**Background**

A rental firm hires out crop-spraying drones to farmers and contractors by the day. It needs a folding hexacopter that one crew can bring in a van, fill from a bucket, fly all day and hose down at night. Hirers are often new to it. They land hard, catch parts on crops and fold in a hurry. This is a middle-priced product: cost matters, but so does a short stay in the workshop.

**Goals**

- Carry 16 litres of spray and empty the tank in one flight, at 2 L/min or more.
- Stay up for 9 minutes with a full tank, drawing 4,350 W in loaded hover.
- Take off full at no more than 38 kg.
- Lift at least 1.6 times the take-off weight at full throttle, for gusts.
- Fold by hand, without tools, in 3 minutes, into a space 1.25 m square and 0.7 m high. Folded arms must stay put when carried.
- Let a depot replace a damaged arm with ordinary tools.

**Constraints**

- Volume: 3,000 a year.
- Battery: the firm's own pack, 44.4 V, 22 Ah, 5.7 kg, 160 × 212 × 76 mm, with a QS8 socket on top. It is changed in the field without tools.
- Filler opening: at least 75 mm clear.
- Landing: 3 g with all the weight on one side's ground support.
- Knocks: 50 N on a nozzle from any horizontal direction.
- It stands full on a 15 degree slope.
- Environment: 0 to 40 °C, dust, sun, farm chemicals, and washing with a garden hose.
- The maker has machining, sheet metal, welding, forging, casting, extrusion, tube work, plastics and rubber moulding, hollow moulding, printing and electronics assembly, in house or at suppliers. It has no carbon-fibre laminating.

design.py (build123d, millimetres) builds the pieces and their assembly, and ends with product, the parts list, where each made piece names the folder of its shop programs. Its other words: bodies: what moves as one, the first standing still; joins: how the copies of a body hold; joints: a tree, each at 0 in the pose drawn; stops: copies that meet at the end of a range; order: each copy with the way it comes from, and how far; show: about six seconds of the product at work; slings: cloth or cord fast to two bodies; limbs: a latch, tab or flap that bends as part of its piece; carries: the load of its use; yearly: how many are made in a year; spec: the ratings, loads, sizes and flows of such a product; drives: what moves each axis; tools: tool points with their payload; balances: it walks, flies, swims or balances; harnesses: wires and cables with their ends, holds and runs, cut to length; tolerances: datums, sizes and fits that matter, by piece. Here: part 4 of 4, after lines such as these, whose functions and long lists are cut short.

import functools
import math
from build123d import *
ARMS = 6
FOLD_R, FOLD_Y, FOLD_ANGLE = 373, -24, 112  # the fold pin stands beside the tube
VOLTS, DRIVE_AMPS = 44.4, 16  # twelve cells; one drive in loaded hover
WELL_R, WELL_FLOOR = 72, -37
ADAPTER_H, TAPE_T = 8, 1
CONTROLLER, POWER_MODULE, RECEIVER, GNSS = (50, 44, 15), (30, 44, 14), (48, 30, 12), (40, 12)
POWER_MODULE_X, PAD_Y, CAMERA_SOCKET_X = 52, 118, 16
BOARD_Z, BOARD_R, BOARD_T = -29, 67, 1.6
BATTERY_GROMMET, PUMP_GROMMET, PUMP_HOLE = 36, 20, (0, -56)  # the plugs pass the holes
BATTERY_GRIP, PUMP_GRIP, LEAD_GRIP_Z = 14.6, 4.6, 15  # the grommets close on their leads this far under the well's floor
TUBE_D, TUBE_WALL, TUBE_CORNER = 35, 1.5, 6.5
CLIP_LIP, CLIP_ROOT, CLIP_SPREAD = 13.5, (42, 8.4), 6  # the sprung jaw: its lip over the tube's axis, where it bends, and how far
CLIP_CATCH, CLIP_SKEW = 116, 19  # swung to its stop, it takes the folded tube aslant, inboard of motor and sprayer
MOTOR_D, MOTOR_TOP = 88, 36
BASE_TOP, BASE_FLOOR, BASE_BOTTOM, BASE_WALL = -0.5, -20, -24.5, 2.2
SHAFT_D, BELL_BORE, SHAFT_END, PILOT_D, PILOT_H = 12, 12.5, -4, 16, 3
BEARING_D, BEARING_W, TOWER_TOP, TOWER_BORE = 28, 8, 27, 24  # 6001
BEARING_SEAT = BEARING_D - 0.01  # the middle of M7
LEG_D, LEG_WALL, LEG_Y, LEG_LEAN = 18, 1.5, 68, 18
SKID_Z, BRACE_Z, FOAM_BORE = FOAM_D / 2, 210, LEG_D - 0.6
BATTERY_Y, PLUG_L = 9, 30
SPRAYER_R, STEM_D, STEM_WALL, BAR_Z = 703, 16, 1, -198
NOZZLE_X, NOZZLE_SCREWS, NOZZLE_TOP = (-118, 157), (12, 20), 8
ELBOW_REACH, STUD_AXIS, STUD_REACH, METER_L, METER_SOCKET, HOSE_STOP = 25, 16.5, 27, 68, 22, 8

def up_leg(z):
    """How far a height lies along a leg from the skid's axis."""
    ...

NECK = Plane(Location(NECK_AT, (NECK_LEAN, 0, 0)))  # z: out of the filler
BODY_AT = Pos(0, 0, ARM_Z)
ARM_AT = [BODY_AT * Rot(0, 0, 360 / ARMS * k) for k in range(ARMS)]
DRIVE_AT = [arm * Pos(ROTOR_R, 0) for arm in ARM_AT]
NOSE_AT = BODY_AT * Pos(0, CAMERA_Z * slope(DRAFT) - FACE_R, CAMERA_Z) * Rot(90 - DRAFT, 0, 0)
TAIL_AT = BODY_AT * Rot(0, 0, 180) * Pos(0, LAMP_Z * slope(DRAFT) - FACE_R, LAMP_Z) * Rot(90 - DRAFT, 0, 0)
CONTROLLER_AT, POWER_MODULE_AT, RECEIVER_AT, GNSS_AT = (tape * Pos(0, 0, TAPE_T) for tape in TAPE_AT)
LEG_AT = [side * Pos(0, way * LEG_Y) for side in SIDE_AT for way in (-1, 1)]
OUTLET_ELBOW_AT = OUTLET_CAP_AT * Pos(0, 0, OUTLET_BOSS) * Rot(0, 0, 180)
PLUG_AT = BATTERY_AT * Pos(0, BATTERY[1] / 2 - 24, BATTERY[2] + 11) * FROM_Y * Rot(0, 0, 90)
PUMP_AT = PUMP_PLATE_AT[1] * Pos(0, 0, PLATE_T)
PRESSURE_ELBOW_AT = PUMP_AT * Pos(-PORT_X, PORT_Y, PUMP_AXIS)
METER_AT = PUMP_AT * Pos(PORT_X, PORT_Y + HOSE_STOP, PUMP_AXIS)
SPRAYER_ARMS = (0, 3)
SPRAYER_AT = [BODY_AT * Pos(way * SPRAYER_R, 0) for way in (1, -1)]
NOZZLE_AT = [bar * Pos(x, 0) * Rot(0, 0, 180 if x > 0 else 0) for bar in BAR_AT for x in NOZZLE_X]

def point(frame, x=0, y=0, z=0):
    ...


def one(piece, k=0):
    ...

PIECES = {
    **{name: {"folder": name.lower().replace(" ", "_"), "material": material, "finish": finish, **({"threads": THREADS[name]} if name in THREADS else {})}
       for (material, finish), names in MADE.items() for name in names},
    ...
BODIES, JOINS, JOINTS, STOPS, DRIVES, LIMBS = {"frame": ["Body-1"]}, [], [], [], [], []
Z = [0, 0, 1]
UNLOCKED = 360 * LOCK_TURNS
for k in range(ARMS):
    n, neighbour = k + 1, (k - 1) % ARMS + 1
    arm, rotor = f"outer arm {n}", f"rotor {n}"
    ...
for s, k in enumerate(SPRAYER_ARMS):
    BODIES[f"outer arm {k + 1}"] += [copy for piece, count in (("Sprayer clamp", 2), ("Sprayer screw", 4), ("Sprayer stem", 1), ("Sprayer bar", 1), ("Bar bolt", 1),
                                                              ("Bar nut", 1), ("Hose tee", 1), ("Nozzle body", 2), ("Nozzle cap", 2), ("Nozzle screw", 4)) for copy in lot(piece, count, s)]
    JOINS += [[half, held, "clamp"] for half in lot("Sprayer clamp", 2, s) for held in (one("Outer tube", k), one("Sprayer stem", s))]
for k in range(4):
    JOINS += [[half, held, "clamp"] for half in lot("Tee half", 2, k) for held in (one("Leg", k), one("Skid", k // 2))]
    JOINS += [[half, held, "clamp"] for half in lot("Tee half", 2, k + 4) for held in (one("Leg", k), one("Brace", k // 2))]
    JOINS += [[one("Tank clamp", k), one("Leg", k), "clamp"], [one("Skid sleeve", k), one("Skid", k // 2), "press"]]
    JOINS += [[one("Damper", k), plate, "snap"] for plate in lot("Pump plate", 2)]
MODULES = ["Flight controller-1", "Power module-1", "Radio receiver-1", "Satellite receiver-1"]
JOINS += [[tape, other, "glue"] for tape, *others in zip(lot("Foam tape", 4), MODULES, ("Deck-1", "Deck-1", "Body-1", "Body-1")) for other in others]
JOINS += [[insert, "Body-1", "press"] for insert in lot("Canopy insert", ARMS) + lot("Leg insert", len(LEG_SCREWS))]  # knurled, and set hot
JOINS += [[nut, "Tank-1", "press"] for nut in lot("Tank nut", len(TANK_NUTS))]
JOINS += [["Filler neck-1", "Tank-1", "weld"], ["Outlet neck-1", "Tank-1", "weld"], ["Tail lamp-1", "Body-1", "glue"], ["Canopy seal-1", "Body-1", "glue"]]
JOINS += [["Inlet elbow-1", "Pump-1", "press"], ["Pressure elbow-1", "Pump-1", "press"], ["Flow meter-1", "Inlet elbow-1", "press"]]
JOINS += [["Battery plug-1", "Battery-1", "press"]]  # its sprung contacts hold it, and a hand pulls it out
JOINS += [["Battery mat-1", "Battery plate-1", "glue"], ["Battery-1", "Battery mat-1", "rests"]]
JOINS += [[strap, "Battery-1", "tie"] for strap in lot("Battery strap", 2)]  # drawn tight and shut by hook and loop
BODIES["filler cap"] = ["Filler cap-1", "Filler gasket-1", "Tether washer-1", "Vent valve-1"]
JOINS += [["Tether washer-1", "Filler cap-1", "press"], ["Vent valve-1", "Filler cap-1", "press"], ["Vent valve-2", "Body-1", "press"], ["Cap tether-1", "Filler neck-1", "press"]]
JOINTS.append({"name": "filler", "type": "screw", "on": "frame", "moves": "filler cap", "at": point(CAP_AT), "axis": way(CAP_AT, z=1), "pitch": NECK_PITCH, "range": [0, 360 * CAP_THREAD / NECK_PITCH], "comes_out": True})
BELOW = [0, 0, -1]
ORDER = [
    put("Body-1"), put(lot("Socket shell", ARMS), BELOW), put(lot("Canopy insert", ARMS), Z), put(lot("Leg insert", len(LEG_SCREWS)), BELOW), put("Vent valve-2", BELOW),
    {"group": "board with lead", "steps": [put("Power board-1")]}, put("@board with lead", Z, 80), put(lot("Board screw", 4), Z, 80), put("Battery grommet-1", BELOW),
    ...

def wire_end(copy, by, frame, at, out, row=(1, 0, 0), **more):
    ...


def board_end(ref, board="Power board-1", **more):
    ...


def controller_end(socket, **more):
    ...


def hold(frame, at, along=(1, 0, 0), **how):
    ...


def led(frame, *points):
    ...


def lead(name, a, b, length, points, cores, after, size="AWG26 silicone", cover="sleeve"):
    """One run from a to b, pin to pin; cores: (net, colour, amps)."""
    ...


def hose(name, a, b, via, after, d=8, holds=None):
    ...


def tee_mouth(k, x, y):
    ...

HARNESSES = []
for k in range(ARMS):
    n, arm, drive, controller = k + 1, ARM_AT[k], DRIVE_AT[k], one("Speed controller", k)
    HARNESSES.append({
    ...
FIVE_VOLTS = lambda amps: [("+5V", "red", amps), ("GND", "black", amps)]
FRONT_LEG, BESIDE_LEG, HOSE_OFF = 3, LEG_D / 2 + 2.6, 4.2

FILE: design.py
HARNESSES += [
    {**lead("Battery lead", board_end("J1", out=BELOW), wire_end("Battery plug-1", "solder", PLUG_AT, (0, 0, PLUG_L), Z, (0, -1, 0), pitch=16, after="Battery plug-1"), 24, ["grip", 102],
            [("VBAT", "red", 98), ("GND", "black", 98)], "Power board-1", "16 mm2 silicone", None),
     "holds": {"grip": hold(BODY_AT, (0, 0, WELL_FLOOR - LEAD_GRIP_Z), BELOW, by="Battery grommet-1", after="Battery grommet-1")}},
    {"name": "Pump and meter", "after": "Skid sleeve-4",
     "ends": {"outlet": board_end("J4"), "inlet": board_end("J5"), "pump": wire_end("Pump-1", "lead", PUMP_AT, (22, 55, 14), (1, 0, 0), (0, 1, 0)),
              "meter": wire_end("Flow meter-1", "lead", METER_AT, (20, 36, 0), (1, 0, 0), (0, 1, 0))},
     "holds": {"fork": hold(PUMP_AT, (135, 60, 0), (1, 0.1, -0.4)), "well": hold(BODY_AT, (*PUMP_HOLE, BOARD_Z + 10), Z),
               "grip": hold(BODY_AT, (*PUMP_HOLE, WELL_FLOOR - LEAD_GRIP_Z), Z, by="Pump grommet-1", after="Pump grommet-1"),
               **{name: hold(LEG_AT[FRONT_LEG], (0, BESIDE_LEG, up_leg(z)), Z, tie=one("Leg", FRONT_LEG)) for name, z in (("low", 180), ("middle", 300), ("high", 420))}},
     "runs": [["pump", 120, "fork"], ["meter", 85, "fork"], {"via": ["fork", 115, "low", 136, "middle", 128, "high", 165, "grip", 34, "well"], "cover": "sleeve"}, ["well", 30, "outlet"], ["well", 30, "inlet"]],
     "wires": [[net, f"outlet.{pin}", f"pump.{pin}", f"AWG22 silicone {colour}", amps] for pin, (net, colour, amps) in enumerate((("VPUMP", "red", 1.4), ("GND", "black", 1.4), ("PUMP", "white", 0.01)), 1)]
     + [[net, f"inlet.{pin}", f"meter.{pin}", f"AWG26 silicone {colour}", amps] for pin, (net, colour, amps) in enumerate(FIVE_VOLTS(0.02) + [("FLOW", "yellow", 0.01)], 1)]},
    lead("Drive signals", controller_end("drives", after=MODULES[0]), board_end("J2"), 90, [],
         [(f"PWM{k + 1}", "white", 0.01) for k in range(ARMS)] + [("PUMP", "blue", 0.01), ("FLOW", "yellow", 0.01)] + FIVE_VOLTS(0.02), "Tail lamp-1"),
    lead("Power module inlet", board_end("J3"), wire_end(MODULES[1], "lead", POWER_MODULE_AT, (6, -POWER_MODULE[1] / 2, 7), (0, -1, 0), after=MODULES[1]), 125, led(BODY_AT, (35, -52, 38)),
         [("GND", "black", 0.4), ("VAUX", "red", 0.4)], "Tail lamp-1", "AWG20 silicone", "twisted"),
    lead("Power module outlet", wire_end(MODULES[1], "lead", POWER_MODULE_AT, (-6, -POWER_MODULE[1] / 2, 7), (0, -1, 0)), controller_end("power"), 52, [],
         FIVE_VOLTS(1) * 2 + [("VOLTAGE", "yellow", 0.01), ("ALARM", "white", 0.01)], MODULES[0]),
    lead("Radio", wire_end(MODULES[2], "lead", RECEIVER_AT, (-16, RECEIVER[1] / 2, 7), (0, 1, 0)), controller_end("radio"), 82, [], FIVE_VOLTS(0.6) * 2 + [("SBUS", "white", 0.01)], MODULES[0]),
    lead("Satellite receiver", wire_end(MODULES[3], "lead", GNSS_AT, (0, -GNSS[0] / 2, 5), (0, -1, 0)), controller_end("gnss"), 80, led(BODY_AT, (15, 55, 38)),
         FIVE_VOLTS(0.15) + [("CAN_H", "yellow", 0.05), ("CAN_L", "green", 0.05)], MODULES[0], cover="twisted"),
    lead("Tail lamp", wire_end("Tail lamp-1", "lead", TAIL_AT, (0, 0, -3), BELOW), controller_end("lamp"), 165, led(BODY_AT, (-12, 150, 24), (-24, 135, 33), (-26, 100, 35)),
         FIVE_VOLTS(0.1) + [("LAMP", "white", 0.01)], MODULES[0]),
    lead("Camera", wire_end("Camera-1", "lead", NOSE_AT, (0, 0, ADAPTER_H), BELOW), wire_end(MODULES[2], "JST GH 4", RECEIVER_AT, (CAMERA_SOCKET_X, -RECEIVER[1] / 2, RECEIVER[2] / 2), (0, -1, 0)),
         55, [], FIVE_VOLTS(0.6) + [("VIDEO", "yellow", 0.01), ("LIGHTS", "white", 0.01)], MODULES[0], cover="twisted"),

    hose("Suction hose", wire_end("Outlet elbow-1", "fitting", OUTLET_ELBOW_AT, (HOSE_STOP + 2, 0, STUD_AXIS), (1, 0, 0), Z),
         wire_end("Flow meter-1", "fitting", METER_AT, (0, METER_L - METER_SOCKET + HOSE_STOP, 0), (0, 1, 0)), [158], "Tank screw-4", 10),
    hose("Pressure hose", wire_end("Pressure elbow-1", "fitting", PRESSURE_ELBOW_AT, (0, ELBOW_REACH, 0), (0, 1, 0)), tee_mouth(2, 0, 1), [192], "Tank screw-4")]

for s, k in enumerate(SPRAYER_ARMS):
    arm, hand, rear_leg, fitted = ARM_AT[k], 1 - 2 * s, s + 1, one("Sprayer screw", 4 * s + 3)
    under = -TUBE_D / 2 - HOSE_OFF
    ties = {"leg": hold(LEG_AT[rear_leg], (0, -hand * (LEG_D / 2 + HOSE_OFF), up_leg(385)), Z, tie=one("Leg", rear_leg)),
            "inner": hold(arm, (255, 0, under), tie=one("Inner tube", k)), "outer": hold(arm, (530, 0, under), tie=one("Outer tube", k)),
            "drop": hold(arm, (630, 0, under), tie=one("Outer tube", k)), "stem": hold(SPRAYER_AT[s], (0, STEM_D / 2 + HOSE_OFF, -100), BELOW, tie=one("Sprayer stem", s))}
    HARNESSES.append(hose(f"Arm hose {s + 1}", tee_mouth(2, hand, 0), tee_mouth(s, 0, 1), [
        (372, 454)[s], [hand * 192, 26, 155], [hand * 217, 28, BRACE_Z], "leg", 200, "inner", 290, *led(arm, (FOLD_R, 0, -48)), "outer", 101, "drop", 120, "stem", 69], fitted, holds=ties))
    for i, x, length in ((2 * s, -1, 145), (2 * s + 1, 1, 160)):
        HARNESSES.append(hose(f"Nozzle hose {i + 1}", tee_mouth(s, x, 0), wire_end(one("Nozzle body", i), "fitting", NOZZLE_AT[i], (0, 0, NOZZLE_TOP), Z), [length], fitted))


def spun(angle):
    return {f"rotor {k + 1}": angle if k % 2 else -angle for k in range(ARMS)}


def each(joint, value):
    return {joint.format(k + 1): value for k in range(ARMS)}


# The blades give 62 N at 2,670 rpm, which hovers 38 kg. Full throttle gives 120 N at 3,750 rpm from 44.4 V, and 150 N at 4,200 from a full pack.
PEAK_THRUST = 150

product = {
    "name": "Folding crop-spraying hexacopter, 16 litres",
    "yearly": 3000,
    "pieces": PIECES, "bodies": BODIES, "joins": JOINS, "joints": JOINTS, "stops": STOPS, "limbs": LIMBS,
    "drives": DRIVES, "order": ORDER, "harnesses": HARNESSES,
    "tolerances": {"Rotor bell": {"features": [{"at": [0, 0, MOTOR_TOP - 1], "d": BELL_BORE, "size": "H7"}]},
                   "Stator carrier": {"features": [{"at": [0, 0, z], "d": BEARING_SEAT, "size": "JS7"} for z in (BASE_TOP + BEARING_W / 2, TOWER_TOP - BEARING_W / 2)]}},
    "slings": [["Cap tether-1", "frame", "filler cap"]],
    "balances": True,  # it flies
    "tools": [{"on": "Tank-1", "at": [0, -20, 240], "payload_kg": 16}],
    "carries": [{"on": ["Tank-1"], "newtons": 160}],
    # the mass is dry, with the battery; the hours are those with a full tank
    "spec": {"grams": 21500, "size": [None, None, 599], "volts": VOLTS, "watts": 4350, "run_hours": 0.15,
             "loads": [{"on": "Motor base-2", "newtons": PEAK_THRUST, "way": Z, "at": point(DRIVE_AT[1])}],
             "flows": [{"of": "water", "bar": 0.02, "in": point(NECK.location), "out": point(OUTLET_ELBOW_AT, STUD_REACH - 2, 0, STUD_AXIS), "bore": 6}]},
    "show": [{"move": spun(1440), "seconds": 3, "steady": True},
             {"move": {**each("lock {}", UNLOCKED), **each("clip {}", CLIP_CATCH)}, "seconds": 0.7},
             {"move": {**each("blade {}a", 90), **each("blade {}b", -90)}, "seconds": 0.8},
             {"move": each("fold {}", FOLD_ANGLE - 6), "seconds": 1.3},
             {"move": {**each("fold {}", FOLD_ANGLE - 3), **each("jaw {}", CLIP_SPREAD)}, "seconds": 0.1},
             {"move": each("fold {}", FOLD_ANGLE), "seconds": 0.1},
             {"move": each("jaw {}", 0), "seconds": 0.1}],
}
